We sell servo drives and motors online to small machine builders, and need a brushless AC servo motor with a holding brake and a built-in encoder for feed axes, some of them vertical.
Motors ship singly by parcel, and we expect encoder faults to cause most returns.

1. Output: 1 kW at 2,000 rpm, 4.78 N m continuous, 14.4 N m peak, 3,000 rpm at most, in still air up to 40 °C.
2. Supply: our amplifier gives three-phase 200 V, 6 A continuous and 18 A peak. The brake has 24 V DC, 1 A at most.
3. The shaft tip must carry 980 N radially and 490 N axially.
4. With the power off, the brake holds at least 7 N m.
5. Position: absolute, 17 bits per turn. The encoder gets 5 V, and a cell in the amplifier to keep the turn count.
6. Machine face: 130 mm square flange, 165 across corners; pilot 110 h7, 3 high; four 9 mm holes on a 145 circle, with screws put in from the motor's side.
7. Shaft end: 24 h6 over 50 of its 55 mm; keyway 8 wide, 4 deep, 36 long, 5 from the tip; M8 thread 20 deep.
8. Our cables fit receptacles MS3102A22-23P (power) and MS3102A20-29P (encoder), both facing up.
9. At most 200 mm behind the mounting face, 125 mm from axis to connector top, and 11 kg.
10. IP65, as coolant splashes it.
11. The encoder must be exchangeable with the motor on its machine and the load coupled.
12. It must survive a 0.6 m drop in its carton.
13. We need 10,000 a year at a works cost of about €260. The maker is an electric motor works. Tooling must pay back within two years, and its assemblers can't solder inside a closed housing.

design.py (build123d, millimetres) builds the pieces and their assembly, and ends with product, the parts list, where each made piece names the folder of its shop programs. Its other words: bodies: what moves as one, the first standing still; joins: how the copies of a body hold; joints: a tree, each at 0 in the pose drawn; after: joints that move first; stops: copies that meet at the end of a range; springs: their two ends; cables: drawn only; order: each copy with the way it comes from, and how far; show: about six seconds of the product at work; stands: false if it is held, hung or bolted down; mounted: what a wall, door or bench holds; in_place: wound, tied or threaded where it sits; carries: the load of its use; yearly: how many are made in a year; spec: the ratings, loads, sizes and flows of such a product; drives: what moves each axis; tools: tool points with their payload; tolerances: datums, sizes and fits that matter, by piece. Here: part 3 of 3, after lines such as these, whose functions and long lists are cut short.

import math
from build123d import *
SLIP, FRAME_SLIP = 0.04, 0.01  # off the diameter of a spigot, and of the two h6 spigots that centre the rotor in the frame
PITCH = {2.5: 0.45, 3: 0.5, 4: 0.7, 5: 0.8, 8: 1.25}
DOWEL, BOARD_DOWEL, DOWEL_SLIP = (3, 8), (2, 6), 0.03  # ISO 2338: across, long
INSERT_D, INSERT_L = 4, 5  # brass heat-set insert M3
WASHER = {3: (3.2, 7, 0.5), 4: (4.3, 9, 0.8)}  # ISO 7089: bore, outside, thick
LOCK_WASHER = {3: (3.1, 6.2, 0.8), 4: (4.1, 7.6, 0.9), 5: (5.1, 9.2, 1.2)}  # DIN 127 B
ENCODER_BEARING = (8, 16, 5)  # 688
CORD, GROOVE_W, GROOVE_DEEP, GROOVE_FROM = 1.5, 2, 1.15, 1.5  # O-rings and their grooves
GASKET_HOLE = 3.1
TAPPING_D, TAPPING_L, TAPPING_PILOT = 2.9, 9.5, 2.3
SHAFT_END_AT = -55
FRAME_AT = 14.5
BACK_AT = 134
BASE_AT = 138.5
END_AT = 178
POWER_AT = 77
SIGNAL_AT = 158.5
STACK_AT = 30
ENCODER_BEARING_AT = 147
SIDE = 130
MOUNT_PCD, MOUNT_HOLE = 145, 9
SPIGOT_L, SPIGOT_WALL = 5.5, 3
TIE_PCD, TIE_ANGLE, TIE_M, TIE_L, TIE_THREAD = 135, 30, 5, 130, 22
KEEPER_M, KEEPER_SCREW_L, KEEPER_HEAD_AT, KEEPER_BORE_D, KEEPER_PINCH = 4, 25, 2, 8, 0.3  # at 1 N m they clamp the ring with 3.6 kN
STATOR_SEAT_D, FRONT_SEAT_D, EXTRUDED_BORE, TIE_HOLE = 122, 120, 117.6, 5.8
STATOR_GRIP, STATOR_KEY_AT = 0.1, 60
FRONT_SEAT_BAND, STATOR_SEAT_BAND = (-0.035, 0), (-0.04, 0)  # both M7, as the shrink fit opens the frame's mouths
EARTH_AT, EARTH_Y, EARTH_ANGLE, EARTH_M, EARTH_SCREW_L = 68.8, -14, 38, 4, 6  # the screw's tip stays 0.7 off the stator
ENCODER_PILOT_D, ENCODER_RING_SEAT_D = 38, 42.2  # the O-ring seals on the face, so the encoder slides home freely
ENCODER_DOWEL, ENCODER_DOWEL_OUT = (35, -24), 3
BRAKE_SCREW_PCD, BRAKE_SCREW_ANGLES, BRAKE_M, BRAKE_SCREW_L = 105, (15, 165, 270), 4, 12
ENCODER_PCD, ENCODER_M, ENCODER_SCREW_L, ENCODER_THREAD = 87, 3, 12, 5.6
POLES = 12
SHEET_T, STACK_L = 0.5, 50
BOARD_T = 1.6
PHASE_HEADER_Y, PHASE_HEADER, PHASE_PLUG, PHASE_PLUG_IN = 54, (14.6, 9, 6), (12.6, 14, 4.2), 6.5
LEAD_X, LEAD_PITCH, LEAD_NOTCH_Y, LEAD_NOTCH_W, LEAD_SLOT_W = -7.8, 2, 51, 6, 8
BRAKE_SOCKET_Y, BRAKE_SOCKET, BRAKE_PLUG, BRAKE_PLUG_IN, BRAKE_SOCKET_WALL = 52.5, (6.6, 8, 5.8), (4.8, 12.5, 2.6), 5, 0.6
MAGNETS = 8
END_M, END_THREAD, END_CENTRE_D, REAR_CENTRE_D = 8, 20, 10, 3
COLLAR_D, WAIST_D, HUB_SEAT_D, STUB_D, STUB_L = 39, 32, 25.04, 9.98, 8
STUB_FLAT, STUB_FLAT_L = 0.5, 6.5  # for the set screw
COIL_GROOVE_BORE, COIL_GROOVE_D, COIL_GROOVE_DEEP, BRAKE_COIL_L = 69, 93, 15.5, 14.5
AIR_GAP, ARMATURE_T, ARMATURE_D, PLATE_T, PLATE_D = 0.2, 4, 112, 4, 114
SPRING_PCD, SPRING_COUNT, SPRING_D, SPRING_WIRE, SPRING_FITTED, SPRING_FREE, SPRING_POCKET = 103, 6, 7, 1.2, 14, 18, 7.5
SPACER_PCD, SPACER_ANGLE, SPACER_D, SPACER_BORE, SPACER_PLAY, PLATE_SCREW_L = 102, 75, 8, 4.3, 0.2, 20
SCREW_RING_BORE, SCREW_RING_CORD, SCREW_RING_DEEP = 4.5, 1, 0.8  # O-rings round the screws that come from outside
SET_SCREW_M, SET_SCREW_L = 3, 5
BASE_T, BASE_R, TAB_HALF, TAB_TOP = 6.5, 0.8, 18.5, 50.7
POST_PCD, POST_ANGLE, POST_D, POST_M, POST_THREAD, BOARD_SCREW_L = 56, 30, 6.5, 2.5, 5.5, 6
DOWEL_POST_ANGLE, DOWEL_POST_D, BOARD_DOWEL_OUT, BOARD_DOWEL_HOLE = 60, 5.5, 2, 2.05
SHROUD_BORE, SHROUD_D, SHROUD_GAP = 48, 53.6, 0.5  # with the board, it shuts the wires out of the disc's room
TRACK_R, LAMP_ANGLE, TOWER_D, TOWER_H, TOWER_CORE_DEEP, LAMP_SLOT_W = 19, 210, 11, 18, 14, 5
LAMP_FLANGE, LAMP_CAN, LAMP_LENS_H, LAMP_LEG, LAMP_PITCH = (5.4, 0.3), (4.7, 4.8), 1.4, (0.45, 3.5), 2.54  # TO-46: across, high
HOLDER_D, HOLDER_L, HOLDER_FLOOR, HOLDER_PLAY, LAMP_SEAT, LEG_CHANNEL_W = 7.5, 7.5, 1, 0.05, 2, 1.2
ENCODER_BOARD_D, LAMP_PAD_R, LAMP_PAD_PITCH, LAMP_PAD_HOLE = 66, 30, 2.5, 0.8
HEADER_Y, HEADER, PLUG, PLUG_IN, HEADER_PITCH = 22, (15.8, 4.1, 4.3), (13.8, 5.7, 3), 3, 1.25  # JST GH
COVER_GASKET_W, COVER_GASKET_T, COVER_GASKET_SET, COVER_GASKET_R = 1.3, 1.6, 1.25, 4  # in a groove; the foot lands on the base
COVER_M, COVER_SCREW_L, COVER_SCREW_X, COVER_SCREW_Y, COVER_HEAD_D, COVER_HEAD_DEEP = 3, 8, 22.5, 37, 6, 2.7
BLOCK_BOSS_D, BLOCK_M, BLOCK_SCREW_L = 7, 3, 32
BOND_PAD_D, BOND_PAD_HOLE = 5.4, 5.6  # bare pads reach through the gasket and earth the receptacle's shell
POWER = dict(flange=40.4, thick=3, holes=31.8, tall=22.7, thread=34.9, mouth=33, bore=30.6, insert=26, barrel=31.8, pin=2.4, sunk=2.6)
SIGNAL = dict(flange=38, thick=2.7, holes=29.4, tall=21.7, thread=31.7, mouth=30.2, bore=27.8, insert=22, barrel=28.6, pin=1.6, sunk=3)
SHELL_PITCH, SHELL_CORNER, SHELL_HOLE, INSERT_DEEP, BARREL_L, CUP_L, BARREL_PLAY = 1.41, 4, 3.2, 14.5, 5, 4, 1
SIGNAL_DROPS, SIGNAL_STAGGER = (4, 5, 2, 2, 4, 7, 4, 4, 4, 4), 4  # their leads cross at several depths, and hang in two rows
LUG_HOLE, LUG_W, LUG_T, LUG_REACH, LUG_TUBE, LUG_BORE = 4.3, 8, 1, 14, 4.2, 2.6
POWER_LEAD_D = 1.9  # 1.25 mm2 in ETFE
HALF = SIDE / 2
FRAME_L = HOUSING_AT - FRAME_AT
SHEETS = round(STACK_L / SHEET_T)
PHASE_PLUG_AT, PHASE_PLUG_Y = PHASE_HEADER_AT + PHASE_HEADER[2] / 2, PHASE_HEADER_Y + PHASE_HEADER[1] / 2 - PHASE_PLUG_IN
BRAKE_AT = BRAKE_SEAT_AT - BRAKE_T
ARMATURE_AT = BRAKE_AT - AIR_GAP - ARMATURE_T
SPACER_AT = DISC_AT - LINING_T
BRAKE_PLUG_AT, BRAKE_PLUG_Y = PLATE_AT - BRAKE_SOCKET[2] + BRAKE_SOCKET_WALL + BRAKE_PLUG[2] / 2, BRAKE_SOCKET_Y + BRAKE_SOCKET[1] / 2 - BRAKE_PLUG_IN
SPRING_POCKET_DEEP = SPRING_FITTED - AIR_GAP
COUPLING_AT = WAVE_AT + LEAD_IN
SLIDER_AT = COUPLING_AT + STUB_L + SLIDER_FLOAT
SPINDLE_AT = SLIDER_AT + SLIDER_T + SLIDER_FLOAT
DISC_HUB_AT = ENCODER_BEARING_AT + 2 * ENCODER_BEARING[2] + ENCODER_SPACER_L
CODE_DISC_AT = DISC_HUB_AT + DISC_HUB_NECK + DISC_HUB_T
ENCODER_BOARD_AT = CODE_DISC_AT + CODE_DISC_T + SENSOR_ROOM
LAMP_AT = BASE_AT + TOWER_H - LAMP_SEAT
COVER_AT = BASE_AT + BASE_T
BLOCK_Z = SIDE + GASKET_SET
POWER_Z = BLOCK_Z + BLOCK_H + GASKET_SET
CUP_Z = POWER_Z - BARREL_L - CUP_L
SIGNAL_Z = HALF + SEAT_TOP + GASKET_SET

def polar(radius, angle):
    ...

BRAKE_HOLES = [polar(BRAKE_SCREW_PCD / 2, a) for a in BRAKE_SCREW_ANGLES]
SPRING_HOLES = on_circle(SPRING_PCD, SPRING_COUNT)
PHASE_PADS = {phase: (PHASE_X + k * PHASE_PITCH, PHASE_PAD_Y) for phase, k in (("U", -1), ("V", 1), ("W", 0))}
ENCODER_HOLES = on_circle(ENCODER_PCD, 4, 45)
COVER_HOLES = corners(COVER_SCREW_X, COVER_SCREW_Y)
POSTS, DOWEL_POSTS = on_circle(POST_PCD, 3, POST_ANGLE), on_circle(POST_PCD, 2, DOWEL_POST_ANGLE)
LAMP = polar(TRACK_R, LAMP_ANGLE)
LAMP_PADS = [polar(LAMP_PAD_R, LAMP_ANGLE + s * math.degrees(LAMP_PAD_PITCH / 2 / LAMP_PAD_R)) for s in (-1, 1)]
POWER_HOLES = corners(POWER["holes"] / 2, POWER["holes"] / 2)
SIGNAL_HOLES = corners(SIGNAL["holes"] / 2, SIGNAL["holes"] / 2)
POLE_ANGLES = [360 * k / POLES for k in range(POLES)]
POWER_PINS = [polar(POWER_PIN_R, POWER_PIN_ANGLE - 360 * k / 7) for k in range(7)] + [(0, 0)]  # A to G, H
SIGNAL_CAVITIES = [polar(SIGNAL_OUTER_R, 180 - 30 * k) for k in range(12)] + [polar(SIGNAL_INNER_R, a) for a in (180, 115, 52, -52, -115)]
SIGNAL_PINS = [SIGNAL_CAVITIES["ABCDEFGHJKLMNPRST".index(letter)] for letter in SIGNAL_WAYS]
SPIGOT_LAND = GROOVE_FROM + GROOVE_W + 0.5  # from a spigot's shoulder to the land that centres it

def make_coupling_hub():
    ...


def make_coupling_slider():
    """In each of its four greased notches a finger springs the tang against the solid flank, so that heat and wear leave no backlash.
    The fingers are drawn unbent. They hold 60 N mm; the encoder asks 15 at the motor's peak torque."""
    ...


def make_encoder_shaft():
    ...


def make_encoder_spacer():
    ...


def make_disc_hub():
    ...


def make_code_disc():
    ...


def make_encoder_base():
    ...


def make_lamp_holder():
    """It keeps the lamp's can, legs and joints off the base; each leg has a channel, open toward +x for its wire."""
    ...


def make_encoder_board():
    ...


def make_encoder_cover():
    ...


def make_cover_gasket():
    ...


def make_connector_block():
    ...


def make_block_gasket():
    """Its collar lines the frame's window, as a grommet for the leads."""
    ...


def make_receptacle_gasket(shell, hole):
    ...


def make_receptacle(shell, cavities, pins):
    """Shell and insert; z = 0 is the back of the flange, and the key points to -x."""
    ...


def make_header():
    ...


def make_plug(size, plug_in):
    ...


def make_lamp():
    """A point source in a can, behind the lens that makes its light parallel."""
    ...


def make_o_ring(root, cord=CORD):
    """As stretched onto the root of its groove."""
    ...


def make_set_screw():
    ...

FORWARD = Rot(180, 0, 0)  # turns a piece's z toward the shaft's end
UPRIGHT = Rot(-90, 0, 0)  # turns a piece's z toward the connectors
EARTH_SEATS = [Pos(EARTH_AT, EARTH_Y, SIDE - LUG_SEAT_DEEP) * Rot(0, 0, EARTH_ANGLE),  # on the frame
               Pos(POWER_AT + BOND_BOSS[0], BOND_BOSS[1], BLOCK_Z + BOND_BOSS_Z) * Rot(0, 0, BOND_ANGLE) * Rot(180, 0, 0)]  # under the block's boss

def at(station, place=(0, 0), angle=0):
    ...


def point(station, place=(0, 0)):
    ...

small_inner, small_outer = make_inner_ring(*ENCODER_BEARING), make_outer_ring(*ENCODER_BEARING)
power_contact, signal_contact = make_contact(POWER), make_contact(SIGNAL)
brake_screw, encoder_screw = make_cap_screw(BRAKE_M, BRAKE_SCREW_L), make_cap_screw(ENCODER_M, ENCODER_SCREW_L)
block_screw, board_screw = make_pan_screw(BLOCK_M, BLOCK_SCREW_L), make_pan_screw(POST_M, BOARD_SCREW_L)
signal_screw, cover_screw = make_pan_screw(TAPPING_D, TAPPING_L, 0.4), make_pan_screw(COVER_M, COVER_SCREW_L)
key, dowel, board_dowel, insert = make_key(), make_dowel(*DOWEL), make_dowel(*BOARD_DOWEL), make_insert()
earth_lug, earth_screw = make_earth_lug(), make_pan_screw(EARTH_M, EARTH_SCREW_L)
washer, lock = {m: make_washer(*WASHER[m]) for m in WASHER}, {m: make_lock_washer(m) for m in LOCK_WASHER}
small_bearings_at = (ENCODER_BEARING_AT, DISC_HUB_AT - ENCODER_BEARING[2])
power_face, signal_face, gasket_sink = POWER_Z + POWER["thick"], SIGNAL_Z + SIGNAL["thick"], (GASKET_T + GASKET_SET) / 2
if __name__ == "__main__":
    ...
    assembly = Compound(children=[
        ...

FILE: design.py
        *[at(BACK_AT + WASHER[BRAKE_M][2] + LOCK_WASHER[BRAKE_M][2], p) * brake_screw for p in BRAKE_HOLES],  # Brake screw
        at(COUPLING_AT) * make_coupling_hub(),  # Coupling hub-1
        at(COUPLING_AT + STUB_L / 2, (0, STUB_D / 2 - STUB_FLAT + SET_SCREW_L)) * UPRIGHT * make_set_screw(),  # Coupling set screw-1
        at(SLIDER_AT) * make_coupling_slider(),  # Coupling slider-1
        at(BASE_AT) * make_encoder_base(),  # Encoder base-1
        at(BASE_AT - GROOVE_DEEP / 2) * make_o_ring(ENCODER_PILOT_D / 2),  # Encoder O-ring-1
        at(BASE_AT + ENCODER_DOWEL_OUT - DOWEL[1], ENCODER_DOWEL) * dowel,  # Encoder dowel-1
        *[at(BASE_AT + BASE_T, p) * lock[ENCODER_M] for p in ENCODER_HOLES],  # Encoder lock washer
        *[at(BASE_AT + BASE_T + LOCK_WASHER[ENCODER_M][2], p) * encoder_screw for p in ENCODER_HOLES],  # Encoder screw
        at(SPINDLE_AT) * make_encoder_shaft(),  # Encoder shaft-1
        *[at(station) * small_inner for station in small_bearings_at],  # Encoder bearing inner
        *[at(station) * small_outer for station in small_bearings_at],  # Encoder bearing outer
        at(ENCODER_BEARING_AT + ENCODER_BEARING[2]) * make_encoder_spacer(),  # Encoder spacer-1
        at(DISC_HUB_AT) * make_disc_hub(),  # Disc hub-1
        at(CODE_DISC_AT) * make_code_disc(),  # Code disc-1
        at(BASE_AT + TOWER_H - HOLDER_L, LAMP, LAMP_ANGLE) * make_lamp_holder(),  # Lamp holder-1
        at(LAMP_AT, LAMP, LAMP_ANGLE) * make_lamp(),  # Encoder lamp-1
        *[at(ENCODER_BOARD_AT + BOARD_DOWEL_OUT - BOARD_DOWEL[1], p) * board_dowel for p in DOWEL_POSTS],  # Board dowel
        at(ENCODER_BOARD_AT) * make_encoder_board(),  # Encoder board-1
        *[at(ENCODER_BOARD_AT + BOARD_T, p) * board_screw for p in POSTS],  # Board screw
        at(ENCODER_BOARD_AT + BOARD_T, (0, HEADER_Y)) * make_header(),  # Encoder header-1
        at(ENCODER_BOARD_AT + BOARD_T + HEADER[2] / 2, (0, HEADER_Y + HEADER[1] / 2 - PLUG_IN)) * make_plug(PLUG, PLUG_IN),  # Encoder plug-1
        at(COVER_AT - (COVER_GASKET_T + COVER_GASKET_SET) / 2) * make_cover_gasket(),  # Cover gasket-1
        at(COVER_AT) * make_encoder_cover(),  # Encoder cover-1
        *[at(COVER_AT, p) * FORWARD * insert for p in COVER_HOLES],  # Cover insert
        *[at(BASE_AT + COVER_HEAD_DEEP, p) * FORWARD * cover_screw for p in COVER_HOLES],  # Cover screw
        Pos(SIGNAL_AT, 0, SIGNAL_Z - gasket_sink) * make_receptacle_gasket(SIGNAL, GASKET_HOLE),  # Signal gasket-1
        Pos(SIGNAL_AT, 0, SIGNAL_Z) * make_receptacle(SIGNAL, SIGNAL_CAVITIES, SIGNAL_PINS),  # Signal receptacle-1
        *[Pos(SIGNAL_AT + x, y, SIGNAL_Z) * signal_contact for x, y in SIGNAL_PINS],  # Signal contact
        *[Pos(SIGNAL_AT + x, y, signal_face) * Rot(0, 0, 30) * signal_screw for x, y in SIGNAL_HOLES],  # Signal screw
        *[place * earth_lug for place in EARTH_SEATS],  # Earth lug
        *[place * Pos(0, 0, LUG_T) * lock[EARTH_M] for place in EARTH_SEATS],  # Earth lock washer
        *[place * Pos(0, 0, LUG_T + LOCK_WASHER[EARTH_M][2]) * earth_screw for place in EARTH_SEATS],  # Earth screw
        Pos(POWER_AT, 0, BLOCK_Z - gasket_sink) * make_block_gasket(),  # Block gasket-1
        Pos(POWER_AT, 0, BLOCK_Z) * make_connector_block(),  # Connector block-1
        Pos(POWER_AT, 0, POWER_Z - gasket_sink) * make_receptacle_gasket(POWER, BOND_PAD_HOLE),  # Power gasket-1
        Pos(POWER_AT, 0, POWER_Z) * make_receptacle(POWER, POWER_PINS, POWER_PINS),  # Power receptacle-1
        *[Pos(POWER_AT + x, y, POWER_Z) * power_contact for x, y in POWER_PINS],  # Power contact
        *[Pos(POWER_AT + x, y, power_face) * washer[BLOCK_M] for x, y in POWER_HOLES],  # Power washer
        *[Pos(POWER_AT + x, y, power_face + WASHER[BLOCK_M][2]) * lock[BLOCK_M] for x, y in POWER_HOLES],  # Power lock washer
        *[Pos(POWER_AT + x, y, power_face + WASHER[BLOCK_M][2] + LOCK_WASHER[BLOCK_M][2]) * block_screw for x, y in POWER_HOLES],  # Power screw
    ])


def copies(name, count):
    return [f"{name}-{k + 1}" for k in range(count)]


def lead(d, colour, *bends):
    """A wire along straight runs between these points, bent at a little over three diameters."""
    path = [Vector(*p) for p in bends]
    ways = [(b - a).normalized() for a, b in zip(path, path[1:])]
    marks = [(path[0], ways[0])]
    for corner, before, after in zip(path[1:], ways, ways[1:]):
        back = 3.1 * d * math.tan(math.radians(before.get_angle(after)) / 2)
        marks += [(corner - before * back, before), (corner + after * back, after)]
    marks.append((path[-1], ways[-1]))
    return {"d": d, "finish": f"{colour} plastic", "through": [["stator", [round(v, 2) for v in p], [round(v, 3) for v in way]] for p, way in marks]}


def to_power_pin(letter, z):
    """The last two points of a lead: under that pin at the height z, and in its cup."""
    x, y = POWER_PINS["ABCDEFGH".index(letter)]
    return (POWER_AT + x, y, z), (POWER_AT + x, y, CUP_Z)


def phase_lead(phase, letter, colour, rise):
    x, y, z = point(PHASE_PLUG_AT, (PHASE_PADS[phase][0], PHASE_PLUG_Y + PHASE_PLUG[1]))
    return lead(POWER_LEAD_D, colour, (x, y, z), (x, y, z + rise), *to_power_pin(letter, CUP_Z - rise))


def earth_lead(seat, *reaches):
    """From a lug's barrel, straight on to each reach, and to pin D."""
    run = [tuple((seat * Pos(LUG_REACH + reach, 0, LUG_TUBE / 2)).position) for reach in (0, *reaches)]
    return lead(POWER_LEAD_D, "green", *run, *to_power_pin("D", run[0][2]))


def brake_coil_lead(side):
    x, start_at, run = LEAD_X + side * LEAD_PITCH / 2, BRAKE_AT + COIL_GROOVE_DEEP - 3, LEAD_NOTCH_Y + 1
    return lead(1.5, "yellow", point(start_at, (x, math.sqrt((COIL_GROOVE_D / 2 - 0.2) ** 2 - x**2))), point(start_at, (x, run)), point(SPACER_AT, (x, run)))


def brake_lead(side, letter):
    x, y, z = point(BRAKE_PLUG_AT, (LEAD_X + side * LEAD_PITCH / 2, BRAKE_PLUG_Y + BRAKE_PLUG[1]))
    run = SIDE + 5.5
    return lead(1.5, "yellow", (x, y, z), (x, y, run), (POWER_AT + 4, y, run), *to_power_pin(letter, run))


def signal_lead(way, pin, colour):
    """With its slack in a loop outside the shroud, so that the plug can be reached while the cover is held off. The plug's first way lies toward +y."""
    cup, across, row = SIGNAL_Z - BARREL_L - CUP_L, (4.5 - way) * HEADER_PITCH, way % 2 * SIGNAL_STAGGER
    plug_at, plug_end = ENCODER_BOARD_AT + BOARD_T + HEADER[2] / 2, HEADER_Y + HEADER[1] / 2 - PLUG_IN + PLUG[1]
    down_at, up_at, over, low = COVER_AT + 4.5 + row, COVER_AT + 11.5 + row, ENCODER_BOARD_D / 2 + 3, SHROUD_D / 2 + 2
    loop = [(down_at, over + 2), (down_at, low), (up_at, low), (up_at, over), (plug_at, over), (plug_at, plug_end)]
    return lead(1, colour, (SIGNAL_AT + pin[0], pin[1], cup), (SIGNAL_AT + pin[0], pin[1], cup - SIGNAL_DROPS[way]), *[point(station, (across, y)) for station, y in loop])

def lamp_lead(side, colour):
    leg = [a + b for a, b in zip(LAMP, polar(side * LAMP_PITCH / 2, LAMP_ANGLE + 90))]
    pad = LAMP_PADS[side > 0]
    return lead(0.8, colour, point(LAMP_AT - 3, leg), point(LAMP_AT - 3, pad), point(ENCODER_BOARD_AT, pad))


def put(names, way, travel):
    return {"put": [names] if isinstance(names, str) else names, "from": way, "travel": travel}


def made(folder, material, finish, threads=()):
    return {"folder": folder, "material": material, "finish": finish, **({"threads": list(threads)} if threads else {})}


def bought(name, finish, material=None, grams=None, **more):
    return {"bought": name, "finish": finish, **({"material": material, "grams": grams} if grams else {}), **more}


FRONT, REAR, TOP, BELOW = [-1, 0, 0], [1, 0, 0], [0, 0, 1], [0, 0, -1]
PAINT, IRON, BLACK_STEEL = "#3a3c3b paint", "electrical steel M400-50A", "blackened steel"
STACKS = [copies("Stator lamination", POLES * SHEETS)[k * SHEETS:(k + 1) * SHEETS] for k in range(POLES)]
KEYED_SHEET = STACKS[POLE_ANGLES.index(90)][round((STATOR_KEY_AT - STACK_AT) / SHEET_T)]
CORE, MAGNET_COPIES = copies("Rotor lamination", SHEETS), copies("Rotor magnet", MAGNETS)
POWER_SHELL = "receptacle MS3102A22-23P, 8 pins, 500 V 23 A"
SIGNAL_SHELL = "receptacle MS3102A20-29P, 10 of 17 pins, 500 V 13 A"
GH_CONNECTOR = "wire-to-board connector JST GH, 10 ways, keyed and latched, 50 V 1 A"
PHASE_CONNECTOR = "wire-to-board connector with high-current contacts, side entry, 3 ways at 4.5 pitch, keyed and latched, 300 V 20 A, up to 130 C"
BRAKE_CONNECTOR = "wire-to-wire connector for a panel, 2 ways at 2 pitch, keyed and latched, 100 V 3 A"
RESIN, PARALLEL_KEY = "epoxy potting resin, mineral filled, class F", "parallel key DIN6885 A 6 x 6 x 14, steel C45"

product = {
    "name": "AC servo motor 1 kW, 130 mm flange, with holding brake and absolute encoder",
    "yearly": 10000,
    "pieces": {
        # Gravity cast in A356, as its solid corners are too thick for a pressure die
        "Front flange": made("front_flange", "aluminium A356", PAINT),
        "Frame": made("frame", "aluminium 6063-T6", PAINT),
        "Rear housing": made("rear_housing", "aluminium A380", PAINT),
        "Keeper": made("keeper", "structural steel S355", "zinc steel"),
        "Stator lamination": made("stator_lamination", IRON, "steel"),
        "Insulator": made("insulator", "PBT-GF30 V0", "#e6dcb4 plastic"),
        "Ring board": made("ring_board", "FR4", "green"),
        "Shaft": made("shaft", "steel C45", "bright steel"),
        "Rotor lamination": made("rotor_lamination", IRON, "steel"),
        "Balance ring": made("balance_ring", "stainless steel 304", "stainless steel"),
        "Brake hub": made("brake_hub", "sintered steel", "steel"),
        "Brake disc": made("brake_disc", "mild steel S235", "steel"),
        "Brake lining": made("brake_lining", "bakelite", "#5a4632 plastic"),
        "Brake body": made("brake_body", "mild steel S235", "zinc steel"),
        "Brake armature": made("brake_armature", "mild steel S235", "steel"),
        "Brake plate": made("brake_plate", "mild steel S235", "steel"),
        "Brake spacer": made("brake_spacer", "free-cutting steel 11SMnPb30", "steel"),
        "Brake spring": made("brake_spring", "spring steel", "steel"),
        "Coupling hub": made("coupling_hub", "free-cutting steel 11SMnPb30", "steel"),
        "Coupling slider": made("coupling_slider", "PPSU", "#c9a86a plastic"),
        "Encoder base": made("encoder_base", "aluminium A380", "aluminium"),
        "Encoder shaft": made("encoder_shaft", "stainless steel 303", "stainless steel"),
        "Encoder spacer": made("encoder_spacer", "aluminium 6061-T6", "aluminium"),
        "Disc hub": made("disc_hub", "aluminium 6061-T6", "aluminium"),
        "Lamp holder": made("lamp_holder", "PBT-GF30", "black plastic"),
        "Encoder board": made("encoder_board", "FR4", "green"),
        "Encoder cover": made("encoder_cover", "PBT-GF30", "#303231 plastic"),
        "Connector block": made("connector_block", "aluminium A380", PAINT),
        "Cover gasket": made("cover_gasket", "rubber NBR", "black rubber"),
        "Block gasket": made("block_gasket", "rubber NBR", "black rubber"),
        "Power gasket": made("power_gasket", "rubber NBR", "black rubber"),
        "Signal gasket": made("signal_gasket", "rubber NBR", "black rubber"),
        "Stator coil": bought("enamelled copper wire 1.06, class F, 31 turns, 6 A", "copper", "copper", 36),
        "Slot paper": bought("aramid insulating paper 0.18, from a roll 10 wide", "#f0e6c8 plastic", "aramid paper", 0.04),
        "Phase paper": bought("aramid insulating paper 0.25, from a roll 12 wide", "#f0e6c8 plastic", "aramid paper", 0.18),
        "Front potting": bought(RESIN, "#6b2f22 plastic", "epoxy", 45),
        "Rear potting": bought(RESIN, "#6b2f22 plastic", "epoxy", 60),
        "Brake coil": bought("enamelled copper wire 0.4, 860 turns, 24 V 19 W", "copper", "copper", 246),
        "Rotor magnet": bought("NdFeB loaf magnet N38SH 50 x 23.5 x 7, crown R18, nickel plated", "nickel", "neodymium", 49.5),
        "Magnet wrap": bought("glass yarn with epoxy resin", "#d8cf9a plastic", "glass fibre", 35),
        "Code disc": bought("glass code disc 46 x 12 x 1, 17 bit absolute", "clear", "glass", 3.9),
        "Encoder lamp": bought("point-source LED for encoders, red, with collimating lens, 2 degrees, TO-46, 2 V 50 mA", "nickel", "steel", 0.3),
        "Phase header": bought(PHASE_CONNECTOR, "#eee8d5 plastic", "PBT-GF30 V0", 1),
        "Phase plug": bought(PHASE_CONNECTOR, "white plastic", "PBT-GF30 V0", 1.2),
        "Brake socket": bought(BRAKE_CONNECTOR, "#eee8d5 plastic", "PA6", 0.4),
        "Brake plug": bought(BRAKE_CONNECTOR, "white plastic", "PA6", 0.2),
        "Encoder header": bought(GH_CONNECTOR, "#eee8d5 plastic", "PA6", 0.4),
        "Encoder plug": bought(GH_CONNECTOR, "white plastic", "PA6", 0.3),
        # Each receptacle is drawn in one with its insert, which is rubber and insulates the contacts
        "Power receptacle": bought(POWER_SHELL, "#2b2e2c paint", "aluminium", 33),
        "Power contact": bought(POWER_SHELL, "gold", "brass", 1.1),
        "Signal receptacle": bought(SIGNAL_SHELL, "#2b2e2c paint", "aluminium", 26),
        "Signal contact": bought(SIGNAL_SHELL, "nickel", "brass", 0.5),
        "Earth lug": bought("bare ring terminal 2.5 mm2, M4, palm 8 x 1", "tin", "copper, tinned", 1.2),
        "Front bearing inner": bought("ball bearing 6206-2RZ, 30 x 62 x 16", "bright steel", "bearing steel 100Cr6", 65),
        "Front bearing outer": bought("ball bearing 6206-2RZ, 30 x 62 x 16", "bright steel", "bearing steel 100Cr6", 135),
        "Rear bearing inner": bought("BEARING 6204", "bright steel"),
        "Rear bearing outer": bought("BEARING 6204", "bright steel"),
        "Encoder bearing inner": bought("BEARING 688", "bright steel"),
        "Encoder bearing outer": bought("BEARING 688", "bright steel"),
        "Oil seal": bought("rotary shaft seal 30 x 45 x 7, type A, nbr", "black rubber", "rubber NBR", 14),
        "Front O-ring": bought("ORING 116x1.5", "black rubber"),
        "Rear O-ring": bought("ORING 118x1.5", "black rubber"),
        "Encoder O-ring": bought("ORING 38x1.5", "black rubber"),
        "Brake O-ring": bought(f"ORING {SCREW_RING_BORE}x{SCREW_RING_CORD}", "black rubber"),
        "Keeper seal": bought("bonded sealing washer M4, 4.5 x 7 x 1, with NBR lip", "zinc steel", "steel", 0.15),
        "Bearing circlip": bought("shaft circlip DIN 471 30 x 1.5, groove 28.6 x 1.6", "blackened spring steel", "spring steel", 3.2, flexible=True),
        "Hub circlip": bought("shaft circlip DIN 471 25 x 1.2, groove 23.9 x 1.3", "blackened spring steel", "spring steel", 1.8, flexible=True),
        "Wave washer": bought("wave spring washer for bearing 6204, 46.6 x 39.2 x 0.6, 90 N", "bright steel", "spring steel", 2.3, flexible=True),
        "Hub key": bought(PARALLEL_KEY, "bright steel", "steel C45", 3.6),
        "Stator key": bought(PARALLEL_KEY, "bright steel", "steel C45", 3.6),
        "Brake dowel": bought("ISO2338 {}x{}".format(*DOWEL), "bright steel"),
        "Encoder dowel": bought("ISO2338 {}x{}".format(*DOWEL), "bright steel"),
        "Board dowel": bought("ISO2338 {}x{}".format(*BOARD_DOWEL), "bright steel"),
        "Cover insert": bought(f"INSERT M{COVER_M}x{INSERT_L}", "brass"),
        "Tie bolt": bought(f"long socket head tie bolt M{TIE_M} x {TIE_L}, class 10.9", BLACK_STEEL, "alloy steel 42CrMo4", 22,
                           threads=[{"male": True, "d": TIE_M, "pitch": PITCH[TIE_M], "from": [0, 0, TIE_THREAD - TIE_L], "to": [0, 0, -TIE_L]}]),
        "Keeper screw": bought(f"ISO4762 M{KEEPER_M}x{KEEPER_SCREW_L}", BLACK_STEEL),
        "Plate screw": bought(f"ISO10642 M{BRAKE_M}x{PLATE_SCREW_L}", BLACK_STEEL),
        "Brake screw": bought(f"ISO4762 M{BRAKE_M}x{BRAKE_SCREW_L}", BLACK_STEEL),
        "Encoder screw": bought(f"ISO4762 M{ENCODER_M}x{ENCODER_SCREW_L}", BLACK_STEEL),
        "Power screw": bought(f"ISO7045 M{BLOCK_M}x{BLOCK_SCREW_L}", BLACK_STEEL),
        "Earth screw": bought(f"ISO7045 M{EARTH_M}x{EARTH_SCREW_L}", "zinc steel"),
        "Board screw": bought(f"ISO7045 M{POST_M}x{BOARD_SCREW_L}", "zinc steel"),
        "Coupling set screw": bought(f"ISO4026 M{SET_SCREW_M}x{SET_SCREW_L}", BLACK_STEEL),
        "Cover screw": bought(f"ISO7045 M{COVER_M}x{COVER_SCREW_L}", "zinc steel"),
        "Signal screw": bought(f"TAPPING {TAPPING_D}x{TAPPING_L}", "nickel"),
        "Brake washer": bought(f"ISO7089 M{BRAKE_M}", BLACK_STEEL),
        "Power washer": bought(f"ISO7089 M{BLOCK_M}", BLACK_STEEL),
        "Tie lock washer": bought("spring lock washer M5, DIN 127 B, 5.1 x 9.2 x 1.2", BLACK_STEEL, "spring steel", 0.36),
        "Brake lock washer": bought("spring lock washer M4, DIN 127 B, 4.1 x 7.6 x 0.9", BLACK_STEEL, "spring steel", 0.18),
        "Earth lock washer": bought("spring lock washer M4, DIN 127 B, 4.1 x 7.6 x 0.9", "zinc steel", "spring steel", 0.18),
        "Encoder lock washer": bought("spring lock washer M3, DIN 127 B, 3.1 x 6.2 x 0.8", BLACK_STEEL, "spring steel", 0.11),
        "Power lock washer": bought("spring lock washer M3, DIN 127 B, 3.1 x 6.2 x 0.8", BLACK_STEEL, "spring steel", 0.11),
    },
    "bodies": {
        "stator": ["Frame-1"],
        # The lined disc turns with the rotor, but floats along its hub when the brake is open
        "rotor": ["Shaft-1", *CORE, *copies("Balance ring", 2), *MAGNET_COPIES, "Magnet wrap-1", "Front bearing inner-1", "Bearing circlip-1", "Rear bearing inner-1",
                  "Hub key-1", "Brake hub-1", "Hub circlip-1", "Brake disc-1", *copies("Brake lining", 2), "Coupling hub-1", "Coupling set screw-1", "Coupling slider-1",
                  "Encoder shaft-1", *copies("Encoder bearing inner", 2), "Disc hub-1", "Code disc-1"],
        "armature": ["Brake armature-1"],
    },
    "joins": [
        # Each stack is bonded by its varnish. The wound ring is potted in a mould that holds it round; the frame, at 150 C, is shrunk onto it.
        *[[a, b, "glue"] for stack in (*STACKS, CORE) for a, b in zip(stack, stack[1:])],
        [KEYED_SHEET, "Frame-1", "press"],
        *[["Stator key-1", name, "glue"] for name in ("Frame-1", KEYED_SHEET)],
        *[[f"Slot paper-{2 * k + side}", stack[SHEETS // 2], "glue"] for k, stack in enumerate(STACKS) for side in (1, 2)],
        *[[name, end, "glue"] for name in (*copies("Stator coil", POLES), *copies("Phase paper", POLES)) for end in ("Front potting-1", "Rear potting-1")],
        *[[f"Insulator-{2 * k + 1 + end}", stack[-end], "glue"] for k, stack in enumerate(STACKS) for end in (0, 1)],
        *[[f"Stator coil-{k + 1}", f"Insulator-{2 * k + 1 + end}", "glue"] for k in range(POLES) for end in (0, 1)],
        *[[name, "Ring board-1", "solder"] for name in (*copies("Stator coil", POLES), "Phase header-1")],
        *[[name, "Shaft-1", "press"] for name in (*CORE, *copies("Balance ring", 2), "Brake hub-1", "Front bearing inner-1", "Rear bearing inner-1")],
        *[[name, CORE[SHEETS // 2], "glue"] for name in MAGNET_COPIES],
        *[[name, "Magnet wrap-1", "glue"] for name in (*MAGNET_COPIES, *copies("Balance ring", 2))],
        ["Oil seal-1", "Front flange-1", "press"],
        ["Brake coil-1", "Brake body-1", "glue"],
        ["Brake socket-1", "Brake plate-1", "glue"],
        ["Brake dowel-1", "Brake body-1", "press"],
        ["Encoder dowel-1", "Rear housing-1", "press"],
        *[[name, "Encoder base-1", "press"] for name in copies("Board dowel", 2)],
        *[[name, "Encoder cover-1", "press"] for name in copies("Cover insert", 4)],
        # Once bonded, the linings are ground parallel, so that they hardly bed in; they are made here at that thickness
        *[[name, "Brake disc-1", "glue"] for name in copies("Brake lining", 2)],
        # The encoder's bearings are bonded while a weight on the disc hub preloads them
        *[[name, "Encoder base-1", "glue"] for name in copies("Encoder bearing outer", 2)],
        *[[name, "Encoder shaft-1", "glue"] for name in (*copies("Encoder bearing inner", 2), "Disc hub-1")],
        # The disc is turned in its own bearings under a microscope and nudged until its tracks run true within 0.003; then its glue is cured by light
        ["Code disc-1", "Disc hub-1", "glue"],
        ["Lamp holder-1", "Encoder base-1", "glue"],
        ["Encoder lamp-1", "Lamp holder-1", "glue"],
        ["Encoder header-1", "Encoder board-1", "solder"],
        # Thread locker, which a driver undoes; on the power screws it also seals the holes that open into the motor
        *[[name, "Frame-1", "glue"] for name in copies("Power screw", 4)],
        *[[name, "Keeper-1", "glue"] for name in copies("Keeper screw", 3)],
        *[[name, "Brake body-1", "glue"] for name in copies("Plate screw", 3)],
        *[[name, "Encoder base-1", "glue"] for name in copies("Board screw", 3)],
        ["Coupling set screw-1", "Coupling hub-1", "glue"],
    ],
    "joints": [
        {"name": "shaft", "type": "hinge", "on": "stator", "moves": "rotor", "at": point(0), "axis": REAR, "after": {"brake": AIR_GAP}},
        # The coil pulls with 1300 N cold and 1070 N at 120 C and 21.6 V, against 430 N of springs; it still opens with the gap worn to 0.45
        {"name": "brake", "type": "slide", "on": "stator", "moves": "armature", "at": point(ARMATURE_AT), "axis": REAR, "range": [0, AIR_GAP]},
    ],
    "stops": [
        {"joint": "brake", "at": 0, "between": ["Brake armature-1", "Brake lining-2"]},
        {"joint": "brake", "at": AIR_GAP, "between": ["Brake armature-1", "Brake body-1"]},
    ],
    "springs": [{"copy": f"Brake spring-{k + 1}", "from": ["armature", point(BRAKE_AT - AIR_GAP, p)], "to": ["stator", point(BRAKE_AT + SPRING_POCKET_DEEP, p)]} for k, p in enumerate(SPRING_HOLES)],
    "drives": [
        # 0.9 N m per ampere cold, 0.83 hot: 6 A rated, 18 A peak; 164 V of back EMF at its 3000 rpm; 0.03 N m of cogging
        {"joint": "shaft", "by": ["Stator coil-1", "Rotor magnet-1"], "rated": 4.78, "peak": 14.4, "speed": 18000, "brake": True},
    ],
    "tools": [{"on": "Shaft-1", "at": point(SHAFT_END_AT), "payload_kg": 100}],
    # Rails, all from the cabinet, which holds their breaker and fuses and the amplifier's overload relay:
    #   200 V three-phase, 6 A, 18 A peak: power pins A, B, C, leads of 1.25 mm2, phase plug, ring board, coils in star
    #   earth: power pin D, one lead to a lug on the frame and one to a lug in the block, whose bare pads touch the receptacle's shell
    #   24 V DC, 0.8 A: power pins G, H, leads of 0.5 mm2, brake plug, brake coil
    #   5 V, 0.15 A and a 3.6 V cell: signal pins, plug, encoder board; the board feeds the lamp and answers over RS-422
    #     S 5 V, R and G ground, F cell, C and D requests (MR, MRR), A and B answers (MD, MDR), M control (CNT), N shield
    # The stop button and its contactor, in the cabinet, cut the 200 V and the 24 V: the springs then close the brake.
    # The power receptacle is wired on the bench. Its leads are drawn without the 40 mm of slack that lies folded in the block
    "cables": [
        phase_lead("U", "A", "red", 5.8), phase_lead("V", "B", "white", 5.8), phase_lead("W", "C", "black", 4.2),
        earth_lead(EARTH_SEATS[0]), earth_lead(EARTH_SEATS[1], 4),
        brake_lead(-1, "G"), brake_lead(1, "H"), brake_coil_lead(-1), brake_coil_lead(1),
        *[signal_lead(way, pin, colour) for way, (pin, colour) in enumerate(zip(SIGNAL_PINS, ("red", "black", "blue", "white", "orange", "brown", "yellow", "grey", "purple", "green")))],
        lamp_lead(-1, "black"), lamp_lead(1, "red"),
    ],
    "order": [
        *[{"group": f"pole {k + 1}", "steps": [
            *[put(name, REAR, 5) for name in stack],
            put([f"Slot paper-{2 * k + side}" for side in (1, 2)], REAR, 35), put(f"Insulator-{2 * k + 1}", FRONT, 30), put(f"Insulator-{2 * k + 2}", REAR, 30),
            {"put": [f"Stator coil-{k + 1}"], "in_place": "wound"}]} for k, stack in enumerate(STACKS)],
        {"group": "wound stator", "steps": [
            *[put(f"@pole {k + 1}", REAR, 75) for k in range(POLES)], put(copies("Phase paper", POLES), REAR, 70), put("Ring board-1", REAR, 10), put("Phase header-1", REAR, 10),
            {"put": ["Front potting-1", "Rear potting-1"], "in_place": "poured"}]},
        {"group": "core", "steps": [put(name, REAR, 5) for name in CORE]},
        {"group": "flange", "steps": [{"put": ["Front flange-1"]}, put("Front O-ring-1", REAR, 15)]},
        {"group": "rotor", "steps": [
            {"put": ["Shaft-1"]}, *[put(name, REAR, 115) for name in ("Balance ring-1", "@core", "Balance ring-2")],
            *[put(name, [0, *polar(1, 360 * k / MAGNETS)], 15) for k, name in enumerate(MAGNET_COPIES)],
            {"put": ["Magnet wrap-1"], "in_place": "wound"},
            put("Hub key-1", TOP, 10), put("Brake hub-1", REAR, 45), put("Hub circlip-1", REAR, 30), put(["Rear bearing inner-1", "Rear bearing outer-1"], REAR, 25),
            put("Coupling hub-1", REAR, 15), put("Coupling set screw-1", TOP, 10),
            put("Keeper-1", FRONT, 85), put(["Front bearing inner-1", "Front bearing outer-1"], FRONT, 85), put("Bearing circlip-1", FRONT, 65),
            put("@flange", FRONT, 85), put(copies("Keeper seal", 3), FRONT, 10), put(copies("Keeper screw", 3), FRONT, 35)]},
        {"group": "disc", "steps": [{"put": ["Brake disc-1"]}, put("Brake lining-1", FRONT, 10), put("Brake lining-2", REAR, 10)]},
        # A splined mandrel in the body's bore centres the disc until the plate's screws let the springs clamp it
        {"group": "brake", "steps": [
            {"put": ["Brake body-1"]}, put("Brake dowel-1", REAR, 10), put("Brake coil-1", FRONT, 20), put(copies("Brake spring", SPRING_COUNT), FRONT, 20), put(copies("Brake spacer", 3), FRONT, 15),
            put("Brake armature-1", FRONT, 15), put("@disc", FRONT, 15), put("Brake plate-1", FRONT, 15),
            put(copies("Plate screw", 3), FRONT, 25), put("Brake socket-1", TOP, 15), put(copies("Brake O-ring", 3), REAR, 10)]},
        {"group": "housing", "steps": [
            {"put": ["Rear housing-1"]}, put("Encoder dowel-1", REAR, 10), put("Rear O-ring-1", FRONT, 15), put("Wave washer-1", FRONT, 45), put("@brake", FRONT, 45),
            put(copies("Brake washer", 3), REAR, 10), put(copies("Brake lock washer", 3), REAR, 10), put(copies("Brake screw", 3), REAR, 20)]},
        {"group": "block", "steps": [{"put": ["Connector block-1"]}, put("Earth lug-2", BELOW, 15), put("Earth lock washer-2", BELOW, 15), put("Earth screw-2", BELOW, 20)]},
        {"group": "cover", "steps": [
            {"put": ["Encoder cover-1"]}, put(copies("Cover insert", 4), FRONT, 15), put("Signal gasket-1", TOP, 10),
            put(["Signal receptacle-1", *copies("Signal contact", len(SIGNAL_PINS))], TOP, 15), put(copies("Signal screw", 4), TOP, 35)]},
        # Only the header is soldered on here; the plug hangs on the receptacle's wires and goes in just before the cover
        {"group": "board", "steps": [{"put": ["Encoder board-1"]}, put(["Encoder header-1", "Encoder plug-1"], REAR, 10)]},
        # The finished encoder is run against a master, and what error remains is stored in its controller
        {"group": "encoder", "steps": [
            {"put": ["Encoder base-1"]}, put(copies("Board dowel", 2), REAR, 10), put("Encoder O-ring-1", FRONT, 10),
            put(["Encoder bearing inner-2", "Encoder bearing outer-2"], FRONT, 30), put("Encoder spacer-1", FRONT, 30),
            put(["Encoder bearing inner-1", "Encoder bearing outer-1"], FRONT, 30), put("Encoder shaft-1", FRONT, 35),
            put("Lamp holder-1", REAR, 20), put("Encoder lamp-1", REAR, 20), put("Disc hub-1", REAR, 15), put("Code disc-1", REAR, 15), put("@board", REAR, 15), put(copies("Board screw", 3), REAR, 15),
            put("Cover gasket-1", REAR, 35), put("@cover", REAR, 40), put(copies("Cover screw", 4), FRONT, 15)]},
        {"put": ["Frame-1"]},
        # The key drops in while the frame is still hot, and sets the header under the window
        put("@wound stator", REAR, 85), put("Stator key-1", TOP, 10),
        put("@rotor", FRONT, 135),
        # Housing and brake go on, and come off, as one over the rear bearing; the shaft is turned until its spline enters the disc
        put("@housing", REAR, 60),
        put(copies("Tie lock washer", 4), REAR, 10), put(copies("Tie bolt", 4), REAR, 140),
        put("Oil seal-1", FRONT, 65),
        # Plugs and lugs hang on the receptacle's leads, and pass through its gasket and the block before they are fitted
        put("Block gasket-1", TOP, 15), put(["Phase plug-1", "Brake plug-1"], TOP, 20),
        put("Earth lug-1", TOP, 10), put("Earth lock washer-1", TOP, 10), put("Earth screw-1", TOP, 15),
        put("@block", TOP, 15), put("Power gasket-1", TOP, 10), put(["Power receptacle-1", *copies("Power contact", len(POWER_PINS))], TOP, 15),
        put(copies("Power washer", 4), TOP, 25), put(copies("Power lock washer", 4), TOP, 25), put(copies("Power screw", 4), TOP, 55),
        # The tangs' lead-ins find the slider's notches, in two places half a turn apart; the encoder's zero is then written to its controller
        put("Coupling slider-1", REAR, 10), put("@encoder", REAR, 20),
        put(copies("Encoder lock washer", 4), REAR, 40), put(copies("Encoder screw", 4), REAR, 50),
    ],
    "show": [
        {"move": {"brake": AIR_GAP}, "seconds": 0.3},
        {"move": {"shaft": 90}, "seconds": 0.7},
        {"move": {"shaft": -90}, "seconds": 1},
        {"move": {"shaft": 1080}, "seconds": 2.5, "steady": True},
        {"move": {"shaft": 720}, "seconds": 1.2},
        {"move": {"brake": 0}, "seconds": 0.3},
    ],
    # The spigots and their seats keep the rotor concentric with the stator
    "tolerances": {
        "Frame": {"features": [{"at": [0, 0, SPIGOT_L], "d": FRONT_SEAT_D, "size": list(FRONT_SEAT_BAND)}, {"at": [0, 0, FRAME_L / 2], "d": STATOR_SEAT_D, "size": list(STATOR_SEAT_BAND)}]},
        "Front flange": {"features": [{"at": [0, 0, FRAME_AT + SPIGOT_LAND], "d": FRONT_SEAT_D - FRAME_SLIP, "size": "js6"}]},
        "Rear housing": {"features": [{"at": [0, 0, -SPIGOT_LAND], "d": STATOR_SEAT_D - FRAME_SLIP, "size": "js6"}]},
    },
    "carries": [{"on": ["Shaft-1"], "newtons": 980}],
    "stands": False,
    "mounted": ["Front flange-1"],
    "spec": {
        "size": [END_AT - SHAFT_END_AT, SIDE, HALF + 111], "grams": 9000, "volts": 200, "watts": 1000, "ip": 65,
        "mates": [["Front flange-1", f"PCD {MOUNT_PCD}"], ["Shaft-1", f"M{END_M}"]],
        "loads": [{"on": "Shaft-1", "newtons": 980, "way": [0, 0, -1], "at": point(SHAFT_END_AT)}, {"on": "Shaft-1", "newtons": 490, "way": REAR, "at": point(SHAFT_END_AT)},
                  {"joint": "shaft", "newton_metres": 14.4}],
    },
}
